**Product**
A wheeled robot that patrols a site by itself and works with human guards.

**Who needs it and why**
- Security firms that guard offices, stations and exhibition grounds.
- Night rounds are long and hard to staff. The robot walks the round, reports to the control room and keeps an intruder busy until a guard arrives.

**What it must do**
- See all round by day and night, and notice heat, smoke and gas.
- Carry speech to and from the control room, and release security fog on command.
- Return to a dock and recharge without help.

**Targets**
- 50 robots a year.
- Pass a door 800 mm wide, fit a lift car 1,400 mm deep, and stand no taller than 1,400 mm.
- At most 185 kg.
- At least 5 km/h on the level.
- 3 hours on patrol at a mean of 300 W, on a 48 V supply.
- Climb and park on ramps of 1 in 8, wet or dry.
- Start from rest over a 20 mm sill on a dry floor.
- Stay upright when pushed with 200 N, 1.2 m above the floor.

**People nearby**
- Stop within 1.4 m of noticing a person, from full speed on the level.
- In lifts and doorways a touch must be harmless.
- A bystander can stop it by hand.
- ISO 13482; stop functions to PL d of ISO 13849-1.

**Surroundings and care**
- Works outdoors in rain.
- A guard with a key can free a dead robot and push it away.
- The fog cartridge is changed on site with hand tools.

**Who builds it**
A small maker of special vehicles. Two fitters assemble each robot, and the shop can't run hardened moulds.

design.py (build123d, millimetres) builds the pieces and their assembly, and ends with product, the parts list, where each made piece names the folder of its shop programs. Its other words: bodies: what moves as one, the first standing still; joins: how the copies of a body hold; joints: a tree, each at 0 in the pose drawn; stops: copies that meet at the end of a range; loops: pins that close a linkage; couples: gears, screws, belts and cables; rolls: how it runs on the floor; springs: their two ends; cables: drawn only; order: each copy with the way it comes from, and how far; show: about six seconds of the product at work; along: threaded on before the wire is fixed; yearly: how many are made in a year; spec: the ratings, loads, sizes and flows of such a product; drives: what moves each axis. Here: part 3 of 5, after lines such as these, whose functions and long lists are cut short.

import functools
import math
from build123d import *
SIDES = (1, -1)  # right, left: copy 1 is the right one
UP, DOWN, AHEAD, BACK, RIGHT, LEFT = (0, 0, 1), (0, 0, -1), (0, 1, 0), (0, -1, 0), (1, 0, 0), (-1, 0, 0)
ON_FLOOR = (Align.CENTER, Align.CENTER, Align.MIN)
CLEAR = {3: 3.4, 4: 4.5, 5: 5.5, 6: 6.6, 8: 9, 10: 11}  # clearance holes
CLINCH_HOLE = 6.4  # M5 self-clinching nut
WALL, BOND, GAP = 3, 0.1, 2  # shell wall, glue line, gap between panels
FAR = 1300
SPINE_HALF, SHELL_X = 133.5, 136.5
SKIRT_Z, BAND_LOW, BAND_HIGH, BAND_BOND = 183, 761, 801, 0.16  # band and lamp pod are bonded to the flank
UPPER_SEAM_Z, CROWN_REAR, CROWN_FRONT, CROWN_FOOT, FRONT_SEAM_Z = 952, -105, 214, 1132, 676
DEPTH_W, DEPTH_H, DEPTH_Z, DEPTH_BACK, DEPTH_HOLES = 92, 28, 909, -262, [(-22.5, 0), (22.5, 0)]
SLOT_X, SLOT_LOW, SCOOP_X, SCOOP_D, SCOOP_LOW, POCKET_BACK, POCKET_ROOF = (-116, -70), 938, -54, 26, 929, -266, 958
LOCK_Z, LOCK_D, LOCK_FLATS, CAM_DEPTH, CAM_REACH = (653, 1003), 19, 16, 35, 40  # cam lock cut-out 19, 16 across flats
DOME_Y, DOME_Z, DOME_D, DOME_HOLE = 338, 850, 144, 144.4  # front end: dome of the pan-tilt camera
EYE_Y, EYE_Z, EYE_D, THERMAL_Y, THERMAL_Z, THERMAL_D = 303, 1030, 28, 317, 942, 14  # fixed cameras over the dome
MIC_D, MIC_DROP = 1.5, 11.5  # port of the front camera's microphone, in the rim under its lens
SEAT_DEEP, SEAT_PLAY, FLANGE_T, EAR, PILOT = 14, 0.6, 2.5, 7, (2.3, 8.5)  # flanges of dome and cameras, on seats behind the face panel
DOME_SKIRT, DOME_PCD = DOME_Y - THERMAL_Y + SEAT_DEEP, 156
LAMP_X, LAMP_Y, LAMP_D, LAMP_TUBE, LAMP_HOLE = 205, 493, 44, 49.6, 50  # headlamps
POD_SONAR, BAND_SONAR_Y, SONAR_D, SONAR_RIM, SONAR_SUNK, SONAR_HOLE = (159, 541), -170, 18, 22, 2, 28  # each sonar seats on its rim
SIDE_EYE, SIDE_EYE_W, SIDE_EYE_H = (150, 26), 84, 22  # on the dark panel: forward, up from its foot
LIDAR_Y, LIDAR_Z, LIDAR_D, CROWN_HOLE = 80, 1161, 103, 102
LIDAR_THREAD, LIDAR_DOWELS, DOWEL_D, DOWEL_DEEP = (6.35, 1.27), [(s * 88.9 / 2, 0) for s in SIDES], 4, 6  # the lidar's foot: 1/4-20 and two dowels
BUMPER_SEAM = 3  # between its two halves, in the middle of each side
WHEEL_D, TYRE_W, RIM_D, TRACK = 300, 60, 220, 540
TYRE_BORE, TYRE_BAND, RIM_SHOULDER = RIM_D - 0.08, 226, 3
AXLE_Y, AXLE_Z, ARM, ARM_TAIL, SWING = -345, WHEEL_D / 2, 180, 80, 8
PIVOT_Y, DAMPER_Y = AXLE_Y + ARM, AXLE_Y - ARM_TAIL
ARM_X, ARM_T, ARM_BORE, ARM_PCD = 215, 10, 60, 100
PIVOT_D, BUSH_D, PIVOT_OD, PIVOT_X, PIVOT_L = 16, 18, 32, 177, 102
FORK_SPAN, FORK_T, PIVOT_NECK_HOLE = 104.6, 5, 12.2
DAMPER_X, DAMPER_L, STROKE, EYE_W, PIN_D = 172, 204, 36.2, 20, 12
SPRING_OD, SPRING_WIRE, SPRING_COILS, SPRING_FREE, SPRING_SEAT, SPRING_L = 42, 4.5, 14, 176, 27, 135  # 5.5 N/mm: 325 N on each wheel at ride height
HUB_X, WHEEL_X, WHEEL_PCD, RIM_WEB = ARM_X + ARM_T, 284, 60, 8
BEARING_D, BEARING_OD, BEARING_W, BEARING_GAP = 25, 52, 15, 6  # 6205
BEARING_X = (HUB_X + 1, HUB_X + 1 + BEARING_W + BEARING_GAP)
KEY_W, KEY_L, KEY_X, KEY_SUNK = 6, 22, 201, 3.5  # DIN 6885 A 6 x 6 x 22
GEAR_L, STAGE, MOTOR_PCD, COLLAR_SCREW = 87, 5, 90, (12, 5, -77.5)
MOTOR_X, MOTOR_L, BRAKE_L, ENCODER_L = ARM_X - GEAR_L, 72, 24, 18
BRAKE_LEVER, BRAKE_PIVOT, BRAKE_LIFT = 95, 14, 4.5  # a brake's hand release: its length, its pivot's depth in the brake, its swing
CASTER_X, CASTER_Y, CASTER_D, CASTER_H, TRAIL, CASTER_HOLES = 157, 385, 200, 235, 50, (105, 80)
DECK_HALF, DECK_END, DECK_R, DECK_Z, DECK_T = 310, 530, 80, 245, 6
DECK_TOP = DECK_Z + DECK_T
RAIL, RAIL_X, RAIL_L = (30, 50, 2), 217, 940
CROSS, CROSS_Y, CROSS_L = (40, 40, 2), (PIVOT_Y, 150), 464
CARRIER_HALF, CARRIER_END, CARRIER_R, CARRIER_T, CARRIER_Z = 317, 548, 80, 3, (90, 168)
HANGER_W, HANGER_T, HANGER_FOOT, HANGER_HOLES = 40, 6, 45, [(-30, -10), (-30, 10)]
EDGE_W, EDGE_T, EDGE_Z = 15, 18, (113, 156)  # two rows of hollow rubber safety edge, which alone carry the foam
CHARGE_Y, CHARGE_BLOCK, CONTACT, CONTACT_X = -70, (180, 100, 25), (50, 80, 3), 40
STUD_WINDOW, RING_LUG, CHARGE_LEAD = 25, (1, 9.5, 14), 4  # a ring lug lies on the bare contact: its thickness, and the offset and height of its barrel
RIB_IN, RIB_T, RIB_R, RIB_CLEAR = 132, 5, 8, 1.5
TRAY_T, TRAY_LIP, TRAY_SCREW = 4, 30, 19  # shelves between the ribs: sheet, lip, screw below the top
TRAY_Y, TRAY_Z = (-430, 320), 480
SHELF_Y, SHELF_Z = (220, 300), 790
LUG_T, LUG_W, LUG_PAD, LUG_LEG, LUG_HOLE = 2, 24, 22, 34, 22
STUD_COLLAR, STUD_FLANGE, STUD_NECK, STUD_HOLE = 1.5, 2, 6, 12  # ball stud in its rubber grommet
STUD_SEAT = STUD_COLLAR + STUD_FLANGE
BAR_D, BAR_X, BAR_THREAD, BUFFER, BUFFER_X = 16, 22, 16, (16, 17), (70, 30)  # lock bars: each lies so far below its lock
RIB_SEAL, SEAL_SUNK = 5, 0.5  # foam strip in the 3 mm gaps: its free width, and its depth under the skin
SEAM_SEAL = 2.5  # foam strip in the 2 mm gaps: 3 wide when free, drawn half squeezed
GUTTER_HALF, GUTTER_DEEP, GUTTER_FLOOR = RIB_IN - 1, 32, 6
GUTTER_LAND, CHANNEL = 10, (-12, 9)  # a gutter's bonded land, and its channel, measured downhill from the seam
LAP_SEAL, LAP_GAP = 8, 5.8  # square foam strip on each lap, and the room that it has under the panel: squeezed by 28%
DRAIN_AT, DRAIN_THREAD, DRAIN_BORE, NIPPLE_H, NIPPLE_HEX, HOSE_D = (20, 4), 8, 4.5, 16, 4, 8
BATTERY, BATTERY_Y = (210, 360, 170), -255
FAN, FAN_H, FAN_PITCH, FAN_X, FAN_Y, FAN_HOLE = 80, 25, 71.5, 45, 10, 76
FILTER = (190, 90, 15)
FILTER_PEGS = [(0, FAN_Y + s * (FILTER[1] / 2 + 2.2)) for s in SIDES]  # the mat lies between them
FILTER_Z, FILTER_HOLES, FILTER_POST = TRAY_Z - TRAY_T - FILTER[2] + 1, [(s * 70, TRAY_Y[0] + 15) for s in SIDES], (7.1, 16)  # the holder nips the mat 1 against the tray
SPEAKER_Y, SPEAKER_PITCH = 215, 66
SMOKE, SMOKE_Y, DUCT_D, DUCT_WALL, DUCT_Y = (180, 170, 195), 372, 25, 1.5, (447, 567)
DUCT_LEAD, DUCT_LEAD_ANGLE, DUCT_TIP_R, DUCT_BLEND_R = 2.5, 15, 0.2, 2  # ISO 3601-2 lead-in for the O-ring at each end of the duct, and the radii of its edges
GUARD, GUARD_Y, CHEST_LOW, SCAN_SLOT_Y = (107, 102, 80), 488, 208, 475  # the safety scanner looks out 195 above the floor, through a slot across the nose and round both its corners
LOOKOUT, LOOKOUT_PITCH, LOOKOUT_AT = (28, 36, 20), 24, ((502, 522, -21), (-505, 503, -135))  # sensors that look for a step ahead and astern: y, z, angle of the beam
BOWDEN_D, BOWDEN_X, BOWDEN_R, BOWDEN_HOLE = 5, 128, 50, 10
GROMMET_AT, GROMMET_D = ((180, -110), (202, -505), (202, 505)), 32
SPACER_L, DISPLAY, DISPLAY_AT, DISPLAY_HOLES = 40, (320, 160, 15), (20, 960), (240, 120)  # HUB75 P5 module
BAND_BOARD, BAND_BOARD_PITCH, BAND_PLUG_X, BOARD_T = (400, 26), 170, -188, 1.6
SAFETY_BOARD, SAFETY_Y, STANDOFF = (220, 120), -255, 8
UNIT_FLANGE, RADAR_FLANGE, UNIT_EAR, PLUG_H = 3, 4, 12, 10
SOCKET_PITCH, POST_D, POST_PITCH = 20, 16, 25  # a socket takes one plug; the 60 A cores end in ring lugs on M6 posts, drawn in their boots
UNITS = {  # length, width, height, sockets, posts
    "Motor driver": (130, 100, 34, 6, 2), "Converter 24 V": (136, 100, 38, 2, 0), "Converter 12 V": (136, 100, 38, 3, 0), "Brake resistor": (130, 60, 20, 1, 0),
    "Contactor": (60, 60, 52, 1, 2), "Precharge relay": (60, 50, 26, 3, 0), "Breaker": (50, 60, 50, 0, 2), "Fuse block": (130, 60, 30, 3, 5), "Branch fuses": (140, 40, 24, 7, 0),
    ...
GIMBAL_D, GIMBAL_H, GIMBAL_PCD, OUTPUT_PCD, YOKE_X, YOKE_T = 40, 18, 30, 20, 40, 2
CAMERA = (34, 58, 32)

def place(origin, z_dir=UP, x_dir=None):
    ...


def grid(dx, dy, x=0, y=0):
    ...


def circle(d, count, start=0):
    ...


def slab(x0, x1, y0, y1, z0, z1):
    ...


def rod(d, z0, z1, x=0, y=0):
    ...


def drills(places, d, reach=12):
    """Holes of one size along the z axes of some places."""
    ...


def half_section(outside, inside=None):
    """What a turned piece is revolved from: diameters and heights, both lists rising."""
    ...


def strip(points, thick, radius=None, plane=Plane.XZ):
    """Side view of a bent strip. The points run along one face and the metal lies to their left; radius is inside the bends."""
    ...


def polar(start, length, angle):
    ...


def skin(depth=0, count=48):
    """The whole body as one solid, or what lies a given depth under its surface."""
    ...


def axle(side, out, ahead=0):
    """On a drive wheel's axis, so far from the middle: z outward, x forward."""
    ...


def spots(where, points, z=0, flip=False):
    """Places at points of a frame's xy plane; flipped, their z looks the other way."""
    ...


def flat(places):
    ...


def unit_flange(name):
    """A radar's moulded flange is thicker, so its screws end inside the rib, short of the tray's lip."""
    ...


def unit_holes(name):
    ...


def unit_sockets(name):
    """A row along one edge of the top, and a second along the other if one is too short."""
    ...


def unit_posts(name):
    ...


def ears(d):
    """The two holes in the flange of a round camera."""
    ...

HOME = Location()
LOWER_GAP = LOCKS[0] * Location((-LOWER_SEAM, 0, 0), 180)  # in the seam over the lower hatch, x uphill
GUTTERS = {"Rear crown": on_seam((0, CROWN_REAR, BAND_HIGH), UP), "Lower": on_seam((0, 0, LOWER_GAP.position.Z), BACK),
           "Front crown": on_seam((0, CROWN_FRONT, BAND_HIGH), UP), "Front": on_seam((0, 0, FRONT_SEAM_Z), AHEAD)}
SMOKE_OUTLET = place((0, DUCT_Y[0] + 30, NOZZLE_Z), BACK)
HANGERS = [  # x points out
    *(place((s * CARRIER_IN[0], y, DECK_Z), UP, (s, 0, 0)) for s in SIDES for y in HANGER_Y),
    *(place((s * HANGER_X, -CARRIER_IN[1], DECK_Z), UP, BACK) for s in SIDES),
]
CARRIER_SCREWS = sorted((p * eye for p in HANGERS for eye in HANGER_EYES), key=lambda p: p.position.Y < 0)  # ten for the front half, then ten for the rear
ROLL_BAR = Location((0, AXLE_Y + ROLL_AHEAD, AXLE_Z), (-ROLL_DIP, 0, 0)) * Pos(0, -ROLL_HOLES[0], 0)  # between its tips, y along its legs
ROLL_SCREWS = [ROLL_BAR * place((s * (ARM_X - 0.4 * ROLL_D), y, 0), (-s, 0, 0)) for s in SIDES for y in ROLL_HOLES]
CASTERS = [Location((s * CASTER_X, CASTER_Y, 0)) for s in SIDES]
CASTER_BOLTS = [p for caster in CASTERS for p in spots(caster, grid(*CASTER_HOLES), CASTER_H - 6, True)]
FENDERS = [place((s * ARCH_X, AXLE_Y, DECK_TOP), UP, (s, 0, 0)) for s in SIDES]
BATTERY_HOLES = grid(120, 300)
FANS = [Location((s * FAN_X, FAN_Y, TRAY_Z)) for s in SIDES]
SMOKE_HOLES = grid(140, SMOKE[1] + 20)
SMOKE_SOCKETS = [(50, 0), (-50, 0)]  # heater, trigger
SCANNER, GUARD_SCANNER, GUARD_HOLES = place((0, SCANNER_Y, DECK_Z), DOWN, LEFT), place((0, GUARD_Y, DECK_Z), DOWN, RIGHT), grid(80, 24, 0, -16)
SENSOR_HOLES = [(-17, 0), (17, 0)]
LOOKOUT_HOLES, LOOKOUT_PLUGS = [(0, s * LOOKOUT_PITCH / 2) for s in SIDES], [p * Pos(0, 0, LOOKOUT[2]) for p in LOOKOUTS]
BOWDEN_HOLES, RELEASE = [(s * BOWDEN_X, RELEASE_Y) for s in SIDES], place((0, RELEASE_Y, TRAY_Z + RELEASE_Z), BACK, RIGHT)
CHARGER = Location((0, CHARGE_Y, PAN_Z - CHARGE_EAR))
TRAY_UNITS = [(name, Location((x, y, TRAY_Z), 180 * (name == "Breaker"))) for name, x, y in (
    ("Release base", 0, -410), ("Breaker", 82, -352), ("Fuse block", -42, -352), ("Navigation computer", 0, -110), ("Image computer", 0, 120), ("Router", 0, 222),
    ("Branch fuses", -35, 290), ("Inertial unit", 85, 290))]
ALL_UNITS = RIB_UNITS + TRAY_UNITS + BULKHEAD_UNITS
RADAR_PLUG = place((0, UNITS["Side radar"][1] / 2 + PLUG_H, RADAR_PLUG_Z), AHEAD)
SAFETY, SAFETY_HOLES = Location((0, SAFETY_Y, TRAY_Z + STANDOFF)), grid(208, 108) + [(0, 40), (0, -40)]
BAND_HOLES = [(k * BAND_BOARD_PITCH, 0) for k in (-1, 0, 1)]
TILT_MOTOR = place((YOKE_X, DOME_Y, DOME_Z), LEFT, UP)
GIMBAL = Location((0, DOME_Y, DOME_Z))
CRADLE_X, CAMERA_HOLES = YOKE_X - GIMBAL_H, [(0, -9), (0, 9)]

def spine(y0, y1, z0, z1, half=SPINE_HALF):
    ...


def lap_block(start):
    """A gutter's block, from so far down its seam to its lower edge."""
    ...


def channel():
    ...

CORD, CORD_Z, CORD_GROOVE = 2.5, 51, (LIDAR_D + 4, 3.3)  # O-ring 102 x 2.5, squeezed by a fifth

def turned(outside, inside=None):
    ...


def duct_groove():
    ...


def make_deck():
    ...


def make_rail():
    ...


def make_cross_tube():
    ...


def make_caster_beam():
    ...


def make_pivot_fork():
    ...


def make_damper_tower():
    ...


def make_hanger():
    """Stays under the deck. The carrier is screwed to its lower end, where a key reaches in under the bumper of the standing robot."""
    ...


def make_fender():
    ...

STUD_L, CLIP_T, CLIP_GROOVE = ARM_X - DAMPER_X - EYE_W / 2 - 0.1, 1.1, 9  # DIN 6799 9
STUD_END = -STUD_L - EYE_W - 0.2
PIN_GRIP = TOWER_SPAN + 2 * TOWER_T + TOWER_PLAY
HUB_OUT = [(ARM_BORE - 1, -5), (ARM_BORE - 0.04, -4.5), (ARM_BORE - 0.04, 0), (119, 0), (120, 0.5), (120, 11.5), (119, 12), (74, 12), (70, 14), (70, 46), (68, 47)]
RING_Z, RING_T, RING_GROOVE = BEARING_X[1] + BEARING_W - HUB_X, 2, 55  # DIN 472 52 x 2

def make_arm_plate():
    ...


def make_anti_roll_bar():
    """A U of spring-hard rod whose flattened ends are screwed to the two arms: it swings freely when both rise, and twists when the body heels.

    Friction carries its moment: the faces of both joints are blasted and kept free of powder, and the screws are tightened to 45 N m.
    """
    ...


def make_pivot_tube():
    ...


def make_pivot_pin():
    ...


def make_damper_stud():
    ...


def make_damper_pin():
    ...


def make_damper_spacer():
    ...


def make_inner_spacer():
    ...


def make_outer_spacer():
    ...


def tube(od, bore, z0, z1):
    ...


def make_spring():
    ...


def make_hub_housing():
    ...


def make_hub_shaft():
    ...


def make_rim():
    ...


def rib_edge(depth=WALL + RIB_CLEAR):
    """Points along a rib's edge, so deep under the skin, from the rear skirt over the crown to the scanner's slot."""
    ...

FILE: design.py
def make_filter_holder():
    """A long slide that is drawn out through the lower hatch; its nose rides up onto the riser."""
    half, rear, front = FILTER[0] / 2 + LUG_T, TRAY_Y[0], FAN_Y + FILTER[1] / 2 + 3
    with BuildPart() as part:
        extrude(strip([(half, 12), (half, 0), (-half, 0), (-half, 12)], LUG_T, plane=Plane.XZ.offset(-rear)), front - rear, dir=AHEAD)
        extrude(strip([polar((front + 8, 0), 14, 40), (front + 8, 0), (rear - 12, 0), (rear - 12, -22)], LUG_T, plane=Plane.YZ), 60, both=True)
        with BuildSketch():
            with Locations(flat(FANS)), GridLocations(39, 39, 2, 2):
                RectangleRounded(35, 35, 4)
            with Locations((0, (rear + front) / 2 - 30)):
                RectangleRounded(140, 320, 20)
            for d, points in ((4.2, FILTER_PEGS), (FILTER_POST[0], FILTER_HOLES)):
                with Locations(points):
                    Circle(d / 2)
        extrude(amount=-LUG_T, mode=Mode.SUBTRACT)
    return part.part


def duct_section():
    """The duct's wall, with a rounded lead-in at each end."""
    length, bore = DUCT_Y[1] - DUCT_Y[0], DUCT_D - 2 * DUCT_WALL
    tip = DUCT_D - 2 * DUCT_LEAD * math.tan(math.radians(DUCT_LEAD_ANGLE))
    outside = [(tip, 0), (DUCT_D, DUCT_LEAD), (DUCT_D, length - DUCT_LEAD), (tip, length)]
    wall = half_section(outside, [(bore, 0), (bore, length)])
    for d, z in outside:
        wall = wall.fillet_2d(DUCT_BLEND_R if d == DUCT_D else DUCT_TIP_R, [wall.vertices().sort_by_distance((d / 2, 0, z))[0]])
    return wall


def make_smoke_duct():
    with BuildPart() as part:
        revolve(duct_section(), Axis.Z)
    return part.part


def make_camera_yoke():
    floor, x = SHELF_Z + GIMBAL_H - DOME_Z, YOKE_X + YOKE_T
    with BuildPart() as part:
        extrude(strip([(-17, floor), (x, floor), (x, 21)], YOKE_T), 18, both=True)
        fillet(part.edges().filter_by(Axis.X).group_by(Axis.Z)[-1] + part.edges().filter_by(Axis.Z).group_by(Axis.X)[0], 10)
        for where, holes in ((Location((0, 0, floor)), circle(OUTPUT_PCD, 3)), (GIMBAL.inverse() * TILT_MOTOR, circle(GIMBAL_PCD, 3))):
            add(drills(spots(where, holes), CLEAR[3], 4) + drills([where], 8, 4), mode=Mode.SUBTRACT)
    return part.part


def make_camera_cradle():
    floor = -CAMERA[2] / 2 - YOKE_T
    with BuildPart() as part:
        extrude(strip([(-10, floor), (CRADLE_X, floor), (CRADLE_X, 15)], YOKE_T), 15, both=True)
        fillet(part.edges().filter_by(Axis.X).group_by(Axis.Z)[-1], 8)
        output = GIMBAL.inverse() * TILT_MOTOR * Pos(0, 0, GIMBAL_H)
        add(drills(spots(output, circle(OUTPUT_PCD, 3)) + spots(HOME, CAMERA_HOLES, floor), CLEAR[3], 3) + drills([output], 8, 3), mode=Mode.SUBTRACT)
    return part.part


def board(size, holes):
    with BuildPart() as part:
        with BuildSketch():
            Rectangle(*size)
            with Locations(holes):
                Circle(1.6, mode=Mode.SUBTRACT)
        extrude(amount=BOARD_T)
    return part.part


def make_safety_board():
    return board(SAFETY_BOARD, SAFETY_HOLES)


def make_band_board():
    return board(BAND_BOARD, BAND_HOLES)


# ---------------------------------------------------------------- bought: fasteners
def headed(d, length, head, socket):
    """A screw under its head: the head's profile, and its hexagon socket across flats."""
    top = head[-1][1]
    with BuildPart() as part:
        revolve(half_section([(d - 0.8, -length), (d, 0.4 - length)] + head), Axis.Z)
        with BuildSketch(Plane.XY.offset(top)):
            RegularPolygon(socket / 2, 6, major_radius=False)
        extrude(amount=-0.45 * d, mode=Mode.SUBTRACT)
    return part.part


@functools.cache
def cap_screw(d, length):
    head, socket = {3: (5.5, 2.5), 4: (7, 3), 5: (8.5, 4), 6: (10, 5), 8: (13, 6), 10: (16, 8)}[d]
    return headed(d, length, [(d, 0), (head, 0), (head, 0.9 * d), (0.9 * head, d)], socket)


@functools.cache
def button_screw(d, length):
    head, socket = {3: (5.7, 2), 4: (7.6, 2.5), 5: (9.5, 3), 6: (10.5, 4)}[d]
    return headed(d, length, [(d, 0), (head, 0), (head, 0.08 * d), (0.85 * head, 0.3 * d), (1.25 * socket, 0.55 * d)], socket)


@functools.cache
def flat_screw(d, length):
    return headed(d, length, [(d, -0.62 * d), (2.24 * d, 0)], {3: 2, 5: 3}[d])


@functools.cache
def nut(d, flats, high, collar=0):
    with BuildPart() as part:
        with BuildSketch():
            RegularPolygon(flats / 2, 6, major_radius=False)
        extrude(amount=high)
        if collar:
            Cylinder(0.46 * flats, collar, align=ON_FLOOR)
        add(rod(d, 0, max(high, collar)), mode=Mode.SUBTRACT)
    return part.part


def lock_nut(d):
    return nut(d, *{3: (5.5, 2.4, 4), 5: (8, 4.7, 6.2), 12: (18, 10.8, 14.4)}[d])


def make_clinch_nut():
    return turned([(CLINCH_HOLE, -0.9), (CLINCH_HOLE, 0), (8.7, 0), (8.7, 2)], [(5, -0.9), (5, 2)])


def make_standoff():
    return tube(4.2, 3, 0, STANDOFF + TRAY_T)

def make_tapping_screw():
    with BuildPart() as part:
        revolve(half_section([(0.6, -9.5), (2.9, -7.2), (2.9, 0), (5.5, 0), (5.5, 1.4), (3.6, 2.4)]), Axis.Z)
        with Locations((0, 0, 2.4)), PolarLocations(0, 2, angular_range=180):
            Box(3, 0.7, 3, mode=Mode.SUBTRACT)
    return part.part


def make_ring_lug():
    thick, aside, high = RING_LUG
    with BuildPart() as part:
        with BuildSketch():
            Circle(5)
            Rectangle(aside, 4, align=(Align.MIN, Align.CENTER))
            Circle(2.65, mode=Mode.SUBTRACT)
        extrude(amount=thick)
        add(rod(5, 0, high, aside))
    return part.part


def make_e_clip():
    with BuildPart() as part:
        with BuildSketch():
            Circle(18.5 / 2)
            Circle(CLIP_GROOVE / 2, mode=Mode.SUBTRACT)
            Rectangle(12, 7.6, align=(Align.MIN, Align.CENTER), mode=Mode.SUBTRACT)
        extrude(amount=CLIP_T)
    return part.part


def make_grommet():
    return turned([(31, -3), (34, -1), (34, 0), (GROMMET_D, 0), (GROMMET_D, DECK_T), (40, DECK_T), (40, DECK_T + 3)], [(27, -3), (27, DECK_T + 3)])


def make_bowden_grommet():
    d = BOWDEN_HOLE
    return turned([(d - 1, -3), (d + 2, -1), (d + 2, 0), (d, 0), (d, DECK_T), (d + 4, DECK_T), (d + 4, DECK_T + 2)], [(BOWDEN_D + 1, -3), (BOWDEN_D + 1, DECK_T + 2)])


def make_ball_stud():
    neck = STUD_SEAT + RIB_T + STUD_FLANGE
    with BuildPart() as part:
        revolve(half_section([(5, -6), (5, 0), (STUD_NECK, 0), (STUD_NECK, neck), (STUD_NECK + 1.5, neck + 1), (STUD_NECK + 1.5, neck + 2.5), (4, neck + 6)]), Axis.Z)
        with BuildSketch():
            RegularPolygon(5, 6, major_radius=False)
        extrude(amount=STUD_COLLAR)
    return part.part


def make_stud_grommet():
    far, flange = STUD_SEAT + RIB_T, STUD_HOLE + 4
    outside = [(flange, STUD_COLLAR), (flange, STUD_SEAT), (STUD_HOLE, STUD_SEAT), (STUD_HOLE, far), (STUD_HOLE + 2, far), (STUD_HOLE - 1, far + STUD_FLANGE)]
    return turned(outside, [(STUD_NECK, STUD_COLLAR), (STUD_NECK, far + STUD_FLANGE)])


def make_dowel():
    return turned([(DOWEL_D - 0.8, 0), (DOWEL_D, 0.4), (DOWEL_D, 9.6), (DOWEL_D - 0.8, 10)])


def make_lidar_screw():
    d = LIDAR_THREAD[0]
    return headed(d, 15.9, [(d, 0), (9.5, 0), (9.5, d)], 4.8)


# ---------------------------------------------------------------- bought: seals and buffers, drawn into what they press on
def o_ring(groove):
    with BuildPart() as part:
        Torus((groove - CORD) / 2, CORD / 2)
    return part.part


def make_hatch_buffer():
    return turned([(0.84 * BUFFER[0], -BUFFER[1]), (BUFFER[0], 0)])


def make_rib_seal():
    """Stands on a rib's edge, between a spine panel and a white shell."""
    inner, outer = rib_edge(), rib_edge(SEAL_SUNK)
    with BuildPart() as part:
        with BuildSketch(Plane.YZ):
            with BuildLine():
                for edge in (inner, outer):
                    for k in range(0, len(edge) - 2, 2):
                        ThreePointArc(*edge[k:k + 3])
                for k in (0, -1):
                    Line(inner[k], outer[k])
            make_face()
        extrude(amount=RIB_SEAL / 2, both=True)
    return part.part


def seam_seal(region, depth=WALL, thick=WALL - SEAL_SUNK):
    with BuildPart() as part:
        add(skin(depth - thick))
        add(region, mode=Mode.INTERSECT)
        add(skin(depth), mode=Mode.SUBTRACT)
    return part.part


SEAL_X = (SPINE_HALF + SHELL_X) / 2
SEAL_HALF = SEAL_X - RIB_SEAL / 2


def across_seam(seam, way):
    """From one panel's edge across a gap, toward rising (1) or falling (-1) coordinates."""
    edge = seam - way * GAP / 2
    return sorted((edge, edge + way * SEAM_SEAL))


def make_lower_seam_seal():
    return seam_seal(slab(*across_seam(0, -1), -SEAL_HALF, SEAL_HALF, -40, 20).moved(LOWER_GAP))


def make_upper_seam_seal():
    """Along the top of the lap behind the upper hatch, and down its ends; the gap below stays open and drains it."""
    lap = spine(-FAR, 0, UPPER_SEAM_Z - GAP / 2, POCKET_ROOF + LAP_SEAL, GUTTER_HALF)
    return seam_seal(lap - spine(-FAR, 0, 0, POCKET_ROOF, GUTTER_HALF - LAP_SEAL), WALL + LAP_GAP, LAP_SEAL)


def lap_seal(seam):
    """Round three sides of a gutter's channel. It bears on the panels' inner faces, whatever the gap between their edges does."""
    return seam_seal((lap_block(CHANNEL[0]) - channel()).moved(GUTTERS[seam]), WALL + LAP_GAP, LAP_SEAL)


def make_drain_spigot():
    return turned([(DRAIN_THREAD, -GUTTER_FLOOR), (DRAIN_THREAD, 0), (10, 0), (10, NIPPLE_HEX), (6, NIPPLE_HEX), (6, NIPPLE_H - 5), (7, NIPPLE_H - 5), (5.6, NIPPLE_H)],
                  [(DRAIN_BORE, -GUTTER_FLOOR), (DRAIN_BORE, NIPPLE_H)])


def make_hose_nipple():
    with BuildPart() as part:
        add(make_drain_spigot())
        with BuildSketch():
            RegularPolygon(5.5, 6, major_radius=False)
            Circle(DRAIN_BORE / 2, mode=Mode.SUBTRACT)
        extrude(amount=NIPPLE_HEX)
    return part.part


def make_rear_crown_seal():
    return seam_seal(spine(*across_seam(CROWN_REAR, -1), BAND_HIGH, FAR, SEAL_HALF))


def make_front_crown_seal():
    return seam_seal(spine(*across_seam(CROWN_FRONT, 1), BAND_HIGH, FAR, SEAL_HALF))


def make_front_seam_seal():
    return seam_seal(spine(0, FAR, *across_seam(FRONT_SEAM_Z, 1), SEAL_HALF))


def make_band_seal():
    top = seam_seal(slab(SEAL_X + RIB_SEAL / 2, FAR, -FAR, FAR, BAND_LOW, BAND_HIGH)).faces().filter_by(Axis.Z).sort_by(Axis.Z)[-1]
    with BuildPart() as part:
        extrude(top.moved(Pos(0, 0, -BAND_HIGH)), SEAM_SEAL, dir=UP)
    return part.part


# ---------------------------------------------------------------- bought: drive train
def make_bearing_inner():
    return tube(33.6, BEARING_D, 0, BEARING_W)


def make_bearing_outer():
    return turned([(BEARING_OD, 0), (BEARING_OD, BEARING_W)], [(43.4, 0), (43.4, 0.5), (33.8, 0.5), (33.8, BEARING_W - 0.5), (43.4, BEARING_W - 0.5), (43.4, BEARING_W)])


def make_retaining_ring():
    with BuildPart() as part:
        add(tube(RING_GROOVE - 0.1, 46, 0, RING_T))
        Box(30, 14, 2 * RING_T, align=(Align.MIN, Align.CENTER, Align.CENTER), mode=Mode.SUBTRACT)
    return part.part


def make_shaft_seal():
    return turned([(BEARING_OD, 0), (BEARING_OD, 7)], [(49, 0), (49, 5), (37, 5), (36, 1), (32, 1), (32, 2), (34, 7)])


def make_shaft_nut():
    with BuildPart() as part:
        revolve(half_section([(38, 0), (38, 5), (32, 7)], [(BEARING_D, 0), (BEARING_D, 7)]), Axis.Z)
        with PolarLocations(19, 4):
            Box(4, 5, 20, mode=Mode.SUBTRACT)
    return part.part


def make_key():
    with BuildPart() as part:
        with BuildSketch(Plane.YZ.offset(10 - KEY_SUNK)):
            SlotOverall(KEY_L - 0.1, KEY_W, rotation=90)
        extrude(amount=KEY_W)
    return part.part


def make_pivot_bush():
    return turned([(24, -1), (24, 0), (BUSH_D, 0), (BUSH_D, 16)], [(PIVOT_D, -1), (PIVOT_D, 16)])


def make_tyre():
    with BuildPart() as part:
        add(tube(WHEEL_D, TYRE_BAND, -TYRE_W / 2, TYRE_W / 2))
        fillet([e for e in part.edges().filter_by(GeomType.CIRCLE) if e.radius > RIM_D / 2 + 1], 12)
        add([tube(WHEEL_D + 2, WHEEL_D - 6, z - 1.5, z + 1.5) for z in (-10, 10)], mode=Mode.SUBTRACT)
    return part.part


def make_tyre_band():
    half = TYRE_W / 2
    return turned([(TYRE_BAND, -half), (TYRE_BAND, half)], [(TYRE_BORE + 2, -half), (TYRE_BORE, 1 - half), (TYRE_BORE, half - 1), (TYRE_BORE + 2, half)])


def make_gearbox_case():
    with BuildPart() as part:
        add([rod(ARM_BORE - 0.04, 0, 3), rod(80, -GEAR_L, 0)])
        for z, size in ((-12, 90), (-GEAR_L, 80)):
            with BuildSketch(Plane.XY.offset(z)):
                RectangleRounded(size, size, 9)
            extrude(amount=12)
        revolve(half_section([(70, -GEAR_L), (70, 3.5 - GEAR_L), (38, 3.5 - GEAR_L), (38, -71.9), (28.1, -71.9), (28.1, -63.5), (65, -63.5), (65, -29.9), (35.1, -29.9), (35.1, 3)]), Axis.Z, mode=Mode.SUBTRACT)
        add([rod(8, -12, 0, x, y) for x, y in circle(ARM_PCD, 4, 45)] + [rod(6, -GEAR_L, 12 - GEAR_L, x, y) for x, y in circle(MOTOR_PCD, 4, 45)], mode=Mode.SUBTRACT)
        add(rod(8, 0, 50).moved(place(COLLAR_SCREW, AHEAD)), mode=Mode.SUBTRACT)  # the key's way to the clamp collar
    return part.part


def planet_carrier(top, hub):
    """A carrier disc under top, with four planets on their pins and the shaft or sun that it drives."""
    with BuildPart() as part:
        add([rod(64.9, top - 5, top), hub])
        for x, y in circle(40.5, 4, 45):
            add([rod(8, top - 6, top - 5, x, y), rod(24, top - 16, top - 5.5, x, y)])
    return part.part


def make_gearbox_output():
    with BuildPart() as part:
        add(planet_carrier(-30, rod(35, -30, 2)))
        add([rod(20, -30, 2), slab(0, 12.8, -KEY_W / 2, KEY_W / 2, -30, 2)], mode=Mode.SUBTRACT)
    return part.part


def make_gearbox_stage():
    return planet_carrier(-46.1, rod(16, -46.1, -35.1))


def make_gearbox_sun():
    with BuildPart() as part:
        revolve(half_section([(36, -83), (36, -72), (28, -72), (28, -63.6), (16, -63.6), (16, -51.2)], [(14, -83), (14, -66), (0, -66), (0, -51.2)]), Axis.Z)
        add([slab(0, 20, -0.5, 0.5, -84, -72)] + [rod(*size).moved(place(COLLAR_SCREW, AHEAD)) for size in ((7.4, 0, 20), (CLEAR[4], -5, 0), (4, -25, -5))], mode=Mode.SUBTRACT)
    return part.part


def make_motor_stator():
    with BuildPart() as part:
        with BuildSketch():
            RectangleRounded(80, 80, 9)
        extrude(amount=-8)
        add([rod(69.96, 0, 3), rod(76, -MOTOR_L, 0), slab(30, 50, -10, 10, -48, -28)])
        add([rod(14.1, -MOTOR_L, 3), rod(44, -60.1, -13.9)] + [rod(CLEAR[6], -8, 0, x, y) for x, y in circle(MOTOR_PCD, 4, 45)], mode=Mode.SUBTRACT)
    return part.part


def make_motor_rotor():
    return turned([(14, -110), (14, -60), (43, -60), (43, -14), (14, -14), (14, 19), (13, 20)])


def make_brake():
    with BuildPart() as part:
        add([rod(72, -BRAKE_L, 0), slab(30, 46, -6, 6, -18, -6)])  # coil and springs, plug
        add([slab(-BRAKE_LEVER - 8, -30, -9, 9, -3, 0), rod(9, 0, 12, -BRAKE_LEVER)])  # abutment and adjuster of the release cable
        add([rod(16, -BRAKE_L, 0), rod(58, -7, -2), rod(BOWDEN_D + 0.4, -3, 12, -BRAKE_LEVER)], mode=Mode.SUBTRACT)
        add([rod(4.1, 30, 40).moved(place((0, 0, -BRAKE_PIVOT), way)) for way in (AHEAD, BACK)], mode=Mode.SUBTRACT)
    return part.part


def make_brake_lever():
    with BuildPart() as part:
        with BuildSketch(Plane.XY.offset(-BRAKE_PIVOT)):
            Circle(43)
            Rectangle(BRAKE_LEVER + 6, 12, align=(Align.MAX, Align.CENTER))
            Circle(37, mode=Mode.SUBTRACT)
            with Locations((5, 0)):
                Rectangle(50, 100, align=(Align.MIN, Align.CENTER), mode=Mode.SUBTRACT)
        extrude(amount=2.5, both=True)
        add([rod(4, 30.1, 40).moved(place((0, 0, -BRAKE_PIVOT), way)) for way in (AHEAD, BACK)])
    return part.part


def make_brake_disc():
    return tube(56, 14, -6.7, -2.3)


def make_encoder():
    with BuildPart() as part:
        add([rod(56, -ENCODER_L, 0), slab(24, 42, -7, 7, -17, -3)])
        add(rod(42, 2 - ENCODER_L, 0), mode=Mode.SUBTRACT)
    return part.part


def make_code_disc():
    return turned([(20, -13), (20, -7), (38, -7), (38, -6)], [(14, -13), (14, -6)])


def damper_end(z, outside, inside=None):
    """A damper's half, with its eye at z."""
    with BuildPart() as part:
        revolve(half_section(outside, inside), Axis.Z)
        with Locations((0, 0, z)):
            Cylinder(12, EYE_W, rotation=(0, 90, 0))
            Cylinder(PIN_D / 2, 2 * EYE_W, rotation=(0, 90, 0), mode=Mode.SUBTRACT)
    return part.part


BARREL_Z = SPRING_SEAT + 10 + STROKE


def make_damper_barrel():
    seat, top = SPRING_SEAT + SPRING_L, DAMPER_L - 18
    outside = [(28, BARREL_Z), (28, seat - 5), (32.6, seat - 5), (32.6, seat), (46, seat), (46, seat + 6), (28, seat + 6), (28, top), (14, top), (14, DAMPER_L - 8)]
    return damper_end(DAMPER_L, outside, [(10.1, BARREL_Z), (10.1, BARREL_Z + 6), (22.1, BARREL_Z + 6), (22.1, top - 6), (0, top - 6), (0, DAMPER_L - 8)])


def make_damper_rod():
    piston = BARREL_Z + 6 + STROKE
    return damper_end(0, [(14, 8), (14, 17), (32, 17), (32, SPRING_SEAT), (10, SPRING_SEAT), (10, piston), (22, piston), (22, piston + 8)])


def make_spring_seat():
    with BuildPart() as part:
        add(tube(48, 32, -8, 0))
        with PolarLocations(24, 4):  # for a hook spanner
            Box(4, 5, 20, mode=Mode.SUBTRACT)
    return part.part


def make_bump_stop():
    return turned([(28, 0), (28, 6), (20, 10)], [(10, 0), (10, 10)])


def make_caster_plate():
    with BuildPart() as part:
        with BuildSketch(Plane.XY.offset(CASTER_H)):
            RectangleRounded(135, 110, 12)
            with Locations(grid(*CASTER_HOLES)):
                Circle(CLEAR[10] / 2, mode=Mode.SUBTRACT)
        extrude(amount=-6)
        revolve(half_section([(44, 204), (44, 208), (30, 208), (30, 220), (94, 220), (94, CASTER_H - 6)]), Axis.Z)  # upper race and king pin
    return part.part


def make_caster_fork():
    with BuildPart() as part:
        with BuildSketch(Plane.YZ):
            Polygon((34, 212), (-40, 212), (-TRAIL - 18, CASTER_D / 2), (-TRAIL + 18, CASTER_D / 2), align=None)
            with Locations((-TRAIL, CASTER_D / 2)):
                Circle(18)
        extrude(amount=33, both=True)
        add(slab(-28, 28, -100, 100, 0, 208.1), mode=Mode.SUBTRACT)
        add([rod(94, 208.1, 219.9), rod(20, -38, 38).moved(place((0, -TRAIL, CASTER_D / 2), RIGHT))])
        add(rod(30.1, 200, 220), mode=Mode.SUBTRACT)
    return part.part


def make_caster_wheel():
    half = [(CASTER_D, 12), (CASTER_D - 6, 21), (CASTER_D - 20, 25), (160, 25), (154, 8), (56, 8), (48, 27.9)]
    return turned([(d, -z) for d, z in half[::-1]] + half, [(20.1, -27.9), (20.1, 27.9)])


# ---------------------------------------------------------------- bought: electrics
@functools.cache
def cased_unit(name, fins=0):
    """A unit on a flanged base, its sockets and posts along the edges of its top."""
    length, width, height, _, posts = UNITS[name]
    with BuildPart() as part:
        with BuildSketch():
            RectangleRounded(length + 2 * UNIT_EAR, width, 3)
            with Locations(unit_holes(name)):
                Circle(CLEAR[4] / 2, mode=Mode.SUBTRACT)
        extrude(amount=unit_flange(name))
        with BuildSketch():
            RectangleRounded(length, width, 4)
        extrude(amount=height)
        if fins:
            with Locations((0, 0 if posts else -12, height)), GridLocations(length / (fins + 1), 0, fins, 1):
                Box(length / (fins + 1) - 3, width - (46 if posts else 22), 0.6 * height, mode=Mode.SUBTRACT)
        add([slab(x - 7.5, x + 7.5, y - 7, y + 7, height, height + PLUG_H) for x, y in unit_sockets(name)] + [rod(POST_D, height, height + PLUG_H, x, y) for x, y in unit_posts(name)])
    return part.part


def make_breaker():
    with BuildPart() as part:
        add(cased_unit("Breaker"))
        with Locations((0, 12, UNITS["Breaker"][2])):
            Box(10, 8, 16, align=ON_FLOOR)  # toggle
    return part.part


def make_side_radar():
    """Its socket is on its edge, so that no lead crosses its face."""
    with BuildPart() as part:
        add([cased_unit("Side radar"), rod(12, -PLUG_H, 0).moved(RADAR_PLUG)])
    return part.part


def make_release_base():
    """Holds the drum that pulls both release cables, its two detents, and the switch that keeps the drives off while the brakes are free."""
    drum = dict(TRAY_UNITS)["Release base"].inverse() * RELEASE
    with BuildPart() as part:
        add(cased_unit("Release base"))
        add([slab(-24, 24, -14, 14, -10, 10).moved(drum), *drills([drum * Rot(0, 90, 0)], 9, 36)])
        add([rod(16.1, -8.1, 10).moved(drum), *drills([drum * Rot(0, 90, 0)], BOWDEN_D + 0.4, 36)], mode=Mode.SUBTRACT)
    return part.part


def make_release_lever():
    with BuildPart() as part:
        with BuildSketch(Plane.XY.offset(10.1)):
            SlotCenterPoint((0, 35), (0, 0), 20)
        extrude(amount=8)
        fillet(part.edges().group_by(Axis.Z)[-1], 3)
        add(rod(16, -8, 10.1))
    return part.part


def make_battery():
    with BuildPart() as part:
        Box(*BATTERY, align=ON_FLOOR)
        fillet(part.edges().filter_by(Axis.Z), 10)
        with Locations([(x, -BATTERY[1] / 2, 141) for x in (-40, 40)]):  # power and data plugs
            Box(36, 24, 18)
        add([rod(6, 0, 12, x, y) for x, y in BATTERY_HOLES], mode=Mode.SUBTRACT)
    return part.part


def make_fan():
    with BuildPart() as part:
        with BuildSketch():
            RectangleRounded(FAN, FAN, 4)
            Circle(38, mode=Mode.SUBTRACT)
            Circle(16)
            with PolarLocations(27, 7):
                Rectangle(24, 3)
            with Locations(grid(FAN_PITCH, FAN_PITCH)):
                Circle(CLEAR[4] / 2, mode=Mode.SUBTRACT)
        extrude(amount=FAN_H)
        add([tube(d + 2, d - 2, FAN_H - 2, FAN_H) for d in (43, 54, 65)])  # finger guard
    return part.part


def make_speaker():
    with BuildPart() as part:
        with BuildSketch():
            RectangleRounded(80, 80, 8)
            with Locations(grid(SPEAKER_PITCH, SPEAKER_PITCH)):
                Circle(CLEAR[4] / 2, mode=Mode.SUBTRACT)
        extrude(amount=3)
        revolve(half_section([(74, 3), (44, 26), (60, 26), (60, 46)]), Axis.Z)
        revolve(half_section([(66, 0), (24, 18)]), Axis.Z, mode=Mode.SUBTRACT)
    return part.part


def make_smoke_unit():
    with BuildPart() as part:
        Box(*SMOKE, align=ON_FLOOR)
        fillet(part.edges().filter_by(Axis.Z), 12)
        Box(SMOKE[0] - 20, SMOKE[1] + 40, 3, align=ON_FLOOR)
        outlet = Pos(0, -SMOKE_Y, -DECK_TOP) * SMOKE_OUTLET
        add([rod(36, 0, 30).moved(outlet), rod(50, SMOKE[2], SMOKE[2] + 14, 0, 40)])  # outlet, cartridge cap
        with Locations([(x, y, SMOKE[2]) for x, y in SMOKE_SOCKETS]):
            Box(20, 20, PLUG_H, align=ON_FLOOR)
        add([rod(DUCT_D + 0.4, 0, 30).moved(outlet), duct_groove().moved(outlet)] + [rod(CLEAR[5], 0, 3, x, y) for x, y in SMOKE_HOLES], mode=Mode.SUBTRACT)
    return part.part


def make_scanner():
    with BuildPart() as part:
        Box(50, 50, 32, align=ON_FLOOR)
        fillet(part.edges().filter_by(Axis.Z), 4)
        revolve(half_section([(46, 32), (42, 56), (44, 56), (44, 62)]), Axis.Z)
        add([rod(4, 0, 8, x, y) for x, y in SENSOR_HOLES], mode=Mode.SUBTRACT)
    return part.part


def make_safety_scanner():
    with BuildPart() as part:
        Box(*GUARD[:2], 36, align=ON_FLOOR)
        fillet(part.edges().filter_by(Axis.Z), 10)
        revolve(half_section([(86, 36), (74, GUARD[2] - 8), (78, GUARD[2] - 8), (78, GUARD[2])]), Axis.Z)
        add([rod(4, 0, 8, x, y) for x, y in GUARD_HOLES], mode=Mode.SUBTRACT)
    return part.part


def make_step_sensor():
    with BuildPart() as part:
        Box(*LOOKOUT, align=ON_FLOOR)
        fillet(part.edges().filter_by(Axis.Z), 3)
        add([rod(3, 0, 8, x, y) for x, y in LOOKOUT_HOLES] + drills([place((LOOKOUT[0] / 2, y, LOOKOUT[2] / 2), RIGHT) for y in (-7, 7)], 11, 2), mode=Mode.SUBTRACT)
    return part.part


def make_drop_sensor():
    with BuildPart() as part:
        Box(44, 20, 20, align=ON_FLOOR)
        add([rod(4, 0, 8, x, y) for x, y in SENSOR_HOLES] + [rod(10, 18, 20, x) for x in (-8, 8)], mode=Mode.SUBTRACT)
    return part.part


def make_end_edge():
    """A strip round the outside of one carrier, from seam to seam. Its hollow and its contact chamber are left out."""
    start = BUMPER_SEAM / 2
    with BuildPart() as part:
        with BuildLine() as path:
            FilletPolyline((CARRIER_HALF, start), (CARRIER_HALF, CARRIER_END), (-CARRIER_HALF, CARRIER_END), (-CARRIER_HALF, start), radius=CARRIER_R)
        with BuildSketch(Plane((CARRIER_HALF, start), RIGHT, BACK)) as section:
            Rectangle(EDGE_T, EDGE_W, align=(Align.MIN, Align.CENTER))
            fillet(section.vertices().group_by(Axis.X)[-1], 3)
        sweep(path=path.wire())
    return part.part


def make_bumper_plug():
    return turned([(12, -20), (12, 0), (18, 0), (18, 3)])


def make_display():
    with BuildPart() as part:
        Box(*DISPLAY, align=ON_FLOOR)
        with GridLocations(110, 0, 2, 1):
            Box(100, 100, 8, align=ON_FLOOR, mode=Mode.SUBTRACT)
        add([rod(3, 0, 8, x, y) for x, y in grid(*DISPLAY_HOLES)], mode=Mode.SUBTRACT)
    return part.part


def make_lidar_base():
    with BuildPart() as part:
        revolve(half_section([(LIDAR_D, 0), (LIDAR_D, 19), (12, 19), (12, 60)]), Axis.Z)
        add([rod(LIDAR_THREAD[0], 0, 10)] + [rod(DOWEL_D + 0.1, 0, 5, x, y) for x, y in LIDAR_DOWELS], mode=Mode.SUBTRACT)
    return part.part


def make_lidar_window():
    return turned([(LIDAR_D, 19), (LIDAR_D, 72)], [(LIDAR_D - 5, 19), (LIDAR_D - 5, 60), (0, 60), (0, 72)])


def make_lidar_rotor():
    with BuildPart() as part:
        add(tube(92, 12.1, 19.1, 59.9))
        add(slab(-50, 50, 24, 50, 24, 56), mode=Mode.SUBTRACT)
        add([rod(26, 24, 36).moved(place((x, 0, 40), AHEAD)) for x in (-15, 15)])  # sender's and receiver's lenses
    return part.part


def make_gimbal_case():
    with BuildPart() as part:
        revolve(half_section([(GIMBAL_D, 0), (GIMBAL_D, GIMBAL_H - 1)], [(7, 0), (7, 7), (30.1, 7), (30.1, GIMBAL_H - 4), (28.1, GIMBAL_H - 4), (28.1, GIMBAL_H - 1)]), Axis.Z)
        add([rod(3, 0, 6, x, y) for x, y in circle(GIMBAL_PCD, 3)], mode=Mode.SUBTRACT)
    return part.part


def make_gimbal_output():
    with BuildPart() as part:
        revolve(half_section([(30, 7.1), (30, GIMBAL_H - 4.1), (28, GIMBAL_H - 4.1), (28, GIMBAL_H)], [(7, 7.1), (7, GIMBAL_H)]), Axis.Z)
        add([rod(3, GIMBAL_H - 6, GIMBAL_H, x, y) for x, y in circle(OUTPUT_PCD, 3)], mode=Mode.SUBTRACT)
    return part.part


def make_zoom_camera():
    with BuildPart() as part:
        with Locations((0, -6, 0)):
            Box(CAMERA[0], CAMERA[1] - 12, CAMERA[2])
        revolve(half_section([(30, 0), (30, CAMERA[1] / 2)], [(0, 0), (0, CAMERA[1] / 2 - 1), (24, CAMERA[1] / 2 - 3), (26, CAMERA[1] / 2)]).moved(place((0, 0, 0), AHEAD)), Axis.Y)
        add([rod(3, -CAMERA[2] / 2, 6 - CAMERA[2] / 2, x, y) for x, y in CAMERA_HOLES], mode=Mode.SUBTRACT)
    return part.part


def make_dome():
    with BuildPart() as part:
        with BuildSketch(Plane.XY.offset(-DOME_SKIRT)):
            Circle(DOME_PCD / 2 + 4.5)
            with Locations(circle(DOME_PCD, 4, 45)):
                Circle(CLEAR[3] / 2, mode=Mode.SUBTRACT)
        extrude(amount=-FLANGE_T)
        for r, mode in ((DOME_D / 2, Mode.ADD), (DOME_D / 2 - FLANGE_T, Mode.SUBTRACT)):
            Sphere(r, arc_size1=0, align=ON_FLOOR, mode=mode)
            add(rod(2 * r, -DOME_SKIRT - FLANGE_T, 0), mode=mode)
    return part.part


def barrel_sensor(hole, length):
    """A round sensor for a hole, with a rim round its lens."""
    d = hole - 0.2
    return turned([(d, -length), (d, 2), (d - 1.5, 3)], [(0, -length), (0, 2.6), (0.4 * d, 2.2), (0.65 * d, 1), (0.7 * d, 3)])


def make_sonar():
    with BuildPart() as part:
        add(barrel_sensor(SONAR_D, 20))
        revolve(half_section([(SONAR_RIM, 0), (SONAR_RIM, 1), (SONAR_RIM - 2, 2)], [(SONAR_D - 2, 0), (SONAR_D - 2, 2)]), Axis.Z)
    return part.part


def flanged_camera(hole, length):
    """The flange sets its depth, aim and roll."""
    with BuildPart() as part:
        add(barrel_sensor(hole, length))
        with BuildSketch(Plane.XY.offset(-SEAT_DEEP)):
            SlotOverall(hole + 2 * EAR + 9, hole + 2)
            with Locations(ears(hole)):
                Circle(CLEAR[3] / 2, mode=Mode.SUBTRACT)
        extrude(amount=-FLANGE_T)
    return part.part


def make_front_camera():
    """Its microphone lies behind a waterproof membrane, and is heard over the camera's own lead."""
    with BuildPart() as part:
        add(flanged_camera(EYE_D, 30))
        add(rod(MIC_D, 1, 3, y=-MIC_DROP), mode=Mode.SUBTRACT)
    return part.part


def make_thermal_camera():
    return flanged_camera(THERMAL_D, 18)


def make_side_camera():
    with BuildPart() as part:
        for grow, amount in ((-0.5, -18), (2.5, 2)):  # case, and the bezel that lies on the panel
            with BuildSketch():
                RectangleRounded(SIDE_EYE_W + 2 * grow, SIDE_EYE_H + 2 * grow, 8 + grow)
            extrude(amount=amount)
        add([tube(15, 9, 1, 2).moved(Pos(x, 0, 0)) for x in (-28, 28)], mode=Mode.SUBTRACT)
    return part.part


def make_depth_camera():
    with BuildPart() as part:
        with BuildSketch():
            SlotOverall(90, 25)
        extrude(amount=25)
        chamfer(part.edges().group_by(Axis.Z)[-1], 1.5)
        with BuildSketch(Plane.XY.offset(25)):  # the lenses lie in a sunk strip, inside a rim
            SlotOverall(82, 16)
        extrude(amount=-1.5, mode=Mode.SUBTRACT)
        add([rod(d, 21, 25, x) for x, d in ((-32, 10), (-15, 12), (14, 10), (32, 8))] + [rod(3, 0, 5, x) for x, _ in DEPTH_HOLES], mode=Mode.SUBTRACT)
    return part.part


def make_headlamp():
    return turned([(LAMP_D, -25), (LAMP_D, 2), (38, 5), (28, 8), (14, 10)])


def panel_device(head):
    """A button or socket for the 22 mm cut-out: M22 x 1.5 neck, contacts behind."""
    return turned([(20, -36), (20, -14), (22, -14), (22, 0)] + head)


def make_stop_button():
    return panel_device([(28, 0), (28, 5), (18, 5), (18, 12), (32, 12), (32, 19), (26, 22), (12, 24)])


def make_key_switch():
    with BuildPart() as part:
        add(panel_device([(28, 0), (28, 6), (20, 8), (20, 12)]))
        add(slab(-1, 1, -4, 4, 4, 12), mode=Mode.SUBTRACT)
    return part.part


def make_reset_button():
    return panel_device([(28, 0), (28, 6), (22, 6), (22, 9)])


def make_service_socket():
    with BuildPart() as part:
        add(panel_device([(28, 0), (28, 6)]))
        add(slab(-6, 6, -4, 4, -8, 6), mode=Mode.SUBTRACT)
    return part.part


def make_antenna():
    return turned([(12, -14), (12, 0), (40, 0), (40, 9), (32, 13)])


def make_lock_housing():
    with BuildPart() as part:
        add(rod(LOCK_D, 0.1 - CAM_DEPTH, 0.2) & slab(-20, 20, -LOCK_FLATS / 2, LOCK_FLATS / 2, -CAM_DEPTH, 1))
        revolve(half_section([(29, 0.2), (29, 2), (26, 3.5)]), Axis.Z)
        add([rod(12.1, -CAM_DEPTH, 4), rod(19.1, 1.4, 4)], mode=Mode.SUBTRACT)
    return part.part


def make_lock_plug():
    with BuildPart() as part:
        revolve(half_section([(12, -CAM_DEPTH), (12, 1.5), (19, 1.5), (19, 3.5), (17, 4.2)]), Axis.Z)
        add(slab(-3.2, 3.2, -3.2, 3.2, -CAM_DEPTH - 3, -CAM_DEPTH))
        add([slab(-4.5, 4.5, -0.9, 0.9, -8, 5), rod(4, -CAM_DEPTH - 3, 6 - CAM_DEPTH)], mode=Mode.SUBTRACT)  # keyway, cam screw
        add(tube(13, 11.6, 3.4, 5), mode=Mode.SUBTRACT)  # the ring round the key's barrel
    return part.part

def make_lock_cam():
    with BuildPart() as part:
        with BuildSketch(Plane.XY.offset(-CAM_DEPTH)):
            with Locations((-9, 0)):
                SlotOverall(CAM_REACH + 14, 18, align=(Align.MIN, Align.CENTER))
            Rectangle(6.45, 6.45, mode=Mode.SUBTRACT)
        extrude(amount=-3)
    return part.part


def copies(part, places):
    return [where * part for where in places]


def both_axles(out, ahead=0):
    return [axle(s, out, ahead) for s in SIDES]


def on_axles(out, points, flip=False):
    return [p for s in SIDES for p in spots(axle(s, out), points, 0, flip)]


def behind(places, depth):
    """The far side of a wall, looking away from it."""
    return [p * Location((0, 0, -depth), (180, 0, 0)) for p in places]


DAMPERS = [Location((s * DAMPER_X, DAMPER_Y, AXLE_Z)) for s in SIDES]
SPRING_SEATS = [p * Pos(0, 0, SPRING_SEAT) for p in DAMPERS]
DAMPER_PINS = [place((s * (DAMPER_X + PIN_GRIP / 2), DAMPER_Y, AXLE_Z + DAMPER_L), (s, 0, 0)) for s in SIDES]
PIVOT_PINS = both_axles(PIVOT_X - FORK_SPAN / 2, ARM)
CONTACTS = spots(CHARGER, [(s * CONTACT_X, 0) for s in SIDES])
RING_LUGS = [p * Pos(0, 0, CONTACT[2]) for p in CONTACTS]
COLLAR_SCREWS = [p * place(COLLAR_SCREW, AHEAD) for p in both_axles(ARM_X)]
CARRIER_NUTS = behind(CARRIER_SCREWS, HANGER_T + CARRIER_T)
BUMPER_HALVES = [HOME, Rot(0, 0, 180)]  # front, rear
LIDAR = Location((0, LIDAR_Y, LIDAR_Z))
FINS = {"Motor driver": 14, "Converter 24 V": 16, "Converter 12 V": 16, "Brake resistor": 18, "Navigation computer": 22, "Image computer": 18}


def unit_places(name):
    return [p for n, p in ALL_UNITS if n == name]


def units(name):
    return copies(cased_unit(name, FINS.get(name, 0)), unit_places(name))


if __name__ == "__main__":
    assembly = Compound(children=[
        Location((0, 0, DECK_Z)) * make_deck(),  # Deck-1
        *copies(make_rail(), [place((s * RAIL_X, 0, DECK_TOP + RAIL[1] / 2), AHEAD, RIGHT) for s in SIDES]),  # Rail
        *copies(make_cross_tube(), [place((0, y, DECK_Z - CROSS[1] / 2), RIGHT, AHEAD) for y in CROSS_Y]),  # Cross tube
        Location((0, CASTER_Y, CASTER_H)) * make_caster_beam(),  # Caster beam-1
        *copies(make_pivot_fork(), [place((s * PIVOT_X, PIVOT_Y, AXLE_Z), UP, (s, 0, 0)) for s in SIDES]),  # Pivot fork
        *copies(make_damper_tower(), [Location((s * DAMPER_X, DAMPER_Y, DECK_TOP)) for s in SIDES]),  # Damper tower
        *copies(make_hanger(), HANGERS),  # Hanger
        *copies(make_arm_plate(), both_axles(ARM_X)),  # Arm plate
        *copies(make_pivot_tube(), both_axles(PIVOT_X, ARM)),  # Pivot tube
        *copies(make_damper_stud(), both_axles(ARM_X, -ARM_TAIL)),  # Damper stud
        *copies(make_pivot_bush(), [p * Location((0, 0, k * PIVOT_L / 2), (90 + 90 * k, 0, 0)) for p in both_axles(PIVOT_X, ARM) for k in SIDES]),  # Pivot bush
        *copies(make_pivot_pin(), PIVOT_PINS),  # Pivot pin
        *copies(lock_nut(12), behind(PIVOT_PINS, FORK_T)),  # Pivot nut
        *copies(make_hub_housing(), both_axles(HUB_X)),  # Hub housing
        *copies(make_bearing_outer(), [axle(s, x) for s in SIDES for x in BEARING_X]),  # Bearing outer ring
        *copies(make_bearing_inner(), [axle(s, x) for s in SIDES for x in BEARING_X]),  # Bearing inner ring
        *copies(make_outer_spacer(), both_axles(BEARING_X[0] + BEARING_W)),  # Outer spacer
        *copies(make_inner_spacer(), both_axles(BEARING_X[0] + BEARING_W)),  # Inner spacer
        *copies(make_retaining_ring(), both_axles(HUB_X + RING_Z)),  # Retaining ring
        *copies(make_shaft_seal(), both_axles(HUB_X + HUB_OUT[-1][1] - 7)),  # Shaft seal
        *copies(make_hub_shaft(), both_axles(WHEEL_X)),  # Hub shaft
        *copies(make_shaft_nut(), both_axles(BEARING_X[0] - 7)),  # Shaft nut
        *copies(make_key(), both_axles(KEY_X)),  # Key
        *copies(make_gearbox_case(), both_axles(ARM_X)),  # Gearbox case
        *copies(make_gearbox_output(), both_axles(ARM_X)),  # Gearbox output
        *copies(make_gearbox_stage(), both_axles(ARM_X)),  # Gearbox first stage
        *copies(make_gearbox_sun(), both_axles(ARM_X)),  # Gearbox sun
        *copies(cap_screw(4, 12), COLLAR_SCREWS),  # Collar screw
        *copies(cap_screw(8, 35), on_axles(HUB_X + 12, circle(ARM_PCD, 4, 45))),  # Hub screw
        *copies(make_motor_stator(), both_axles(MOTOR_X)),  # Motor stator
        *copies(make_motor_rotor(), both_axles(MOTOR_X)),  # Motor rotor
        *copies(make_brake(), both_axles(MOTOR_X - MOTOR_L)),  # Brake
        *copies(make_brake_lever(), both_axles(MOTOR_X - MOTOR_L)),  # Brake lever
        *copies(make_brake_disc(), both_axles(MOTOR_X - MOTOR_L)),  # Brake disc
        *copies(make_encoder(), both_axles(MOTOR_X - MOTOR_L - BRAKE_L)),  # Encoder
        *copies(make_code_disc(), both_axles(MOTOR_X - MOTOR_L - BRAKE_L)),  # Code disc
        *copies(cap_screw(6, 20), on_axles(MOTOR_X - 8, circle(MOTOR_PCD, 4, 45), True)),  # Motor screw
        *copies(make_rim(), both_axles(TRACK / 2)),  # Rim
        *copies(make_tyre(), both_axles(TRACK / 2)),  # Tyre
        *copies(make_tyre_band(), both_axles(TRACK / 2)),  # Tyre band
        *copies(cap_screw(8, 16), on_axles(WHEEL_X + RIM_WEB, circle(WHEEL_PCD, 6))),  # Wheel screw
        *copies(make_damper_barrel(), DAMPERS),  # Damper barrel
        *copies(make_damper_rod(), DAMPERS),  # Damper rod
        *copies(make_bump_stop(), SPRING_SEATS),  # Bump stop
        *copies(make_spring_seat(), SPRING_SEATS),  # Spring seat
        *copies(make_spring(), SPRING_SEATS),  # Spring
        *copies(make_damper_pin(), DAMPER_PINS),  # Damper pin
        *copies(make_damper_spacer(), [place((s * DAMPER_X + k * (EYE_W / 2 + 0.05), DAMPER_Y, AXLE_Z + DAMPER_L), (k, 0, 0)) for s in SIDES for k in SIDES]),  # Damper spacer
        *copies(make_e_clip(), behind(both_axles(ARM_X, -ARM_TAIL), -STUD_END) + behind(DAMPER_PINS, PIN_GRIP)),  # E-clip
        ROLL_BAR * make_anti_roll_bar(),  # Anti-roll bar-1
        *copies(tube(20, 10.5, 0, 2), ROLL_SCREWS),  # Anti-roll washer
        *copies(cap_screw(10, 20), [p * Pos(0, 0, 2) for p in ROLL_SCREWS]),  # Anti-roll screw
        *copies(make_caster_plate(), CASTERS),  # Caster plate
        *copies(make_caster_fork(), CASTERS),  # Caster fork
        *copies(make_caster_wheel(), [place((s * CASTER_X, CASTER_Y - TRAIL, CASTER_D / 2), RIGHT) for s in SIDES]),  # Caster wheel
        *copies(tube(20, 10.5, 0, 2), CASTER_BOLTS),  # Caster washer
        *copies(cap_screw(10, 20), [p * Pos(0, 0, 2) for p in CASTER_BOLTS]),  # Caster screw
        *copies(make_fender(), FENDERS),  # Fender
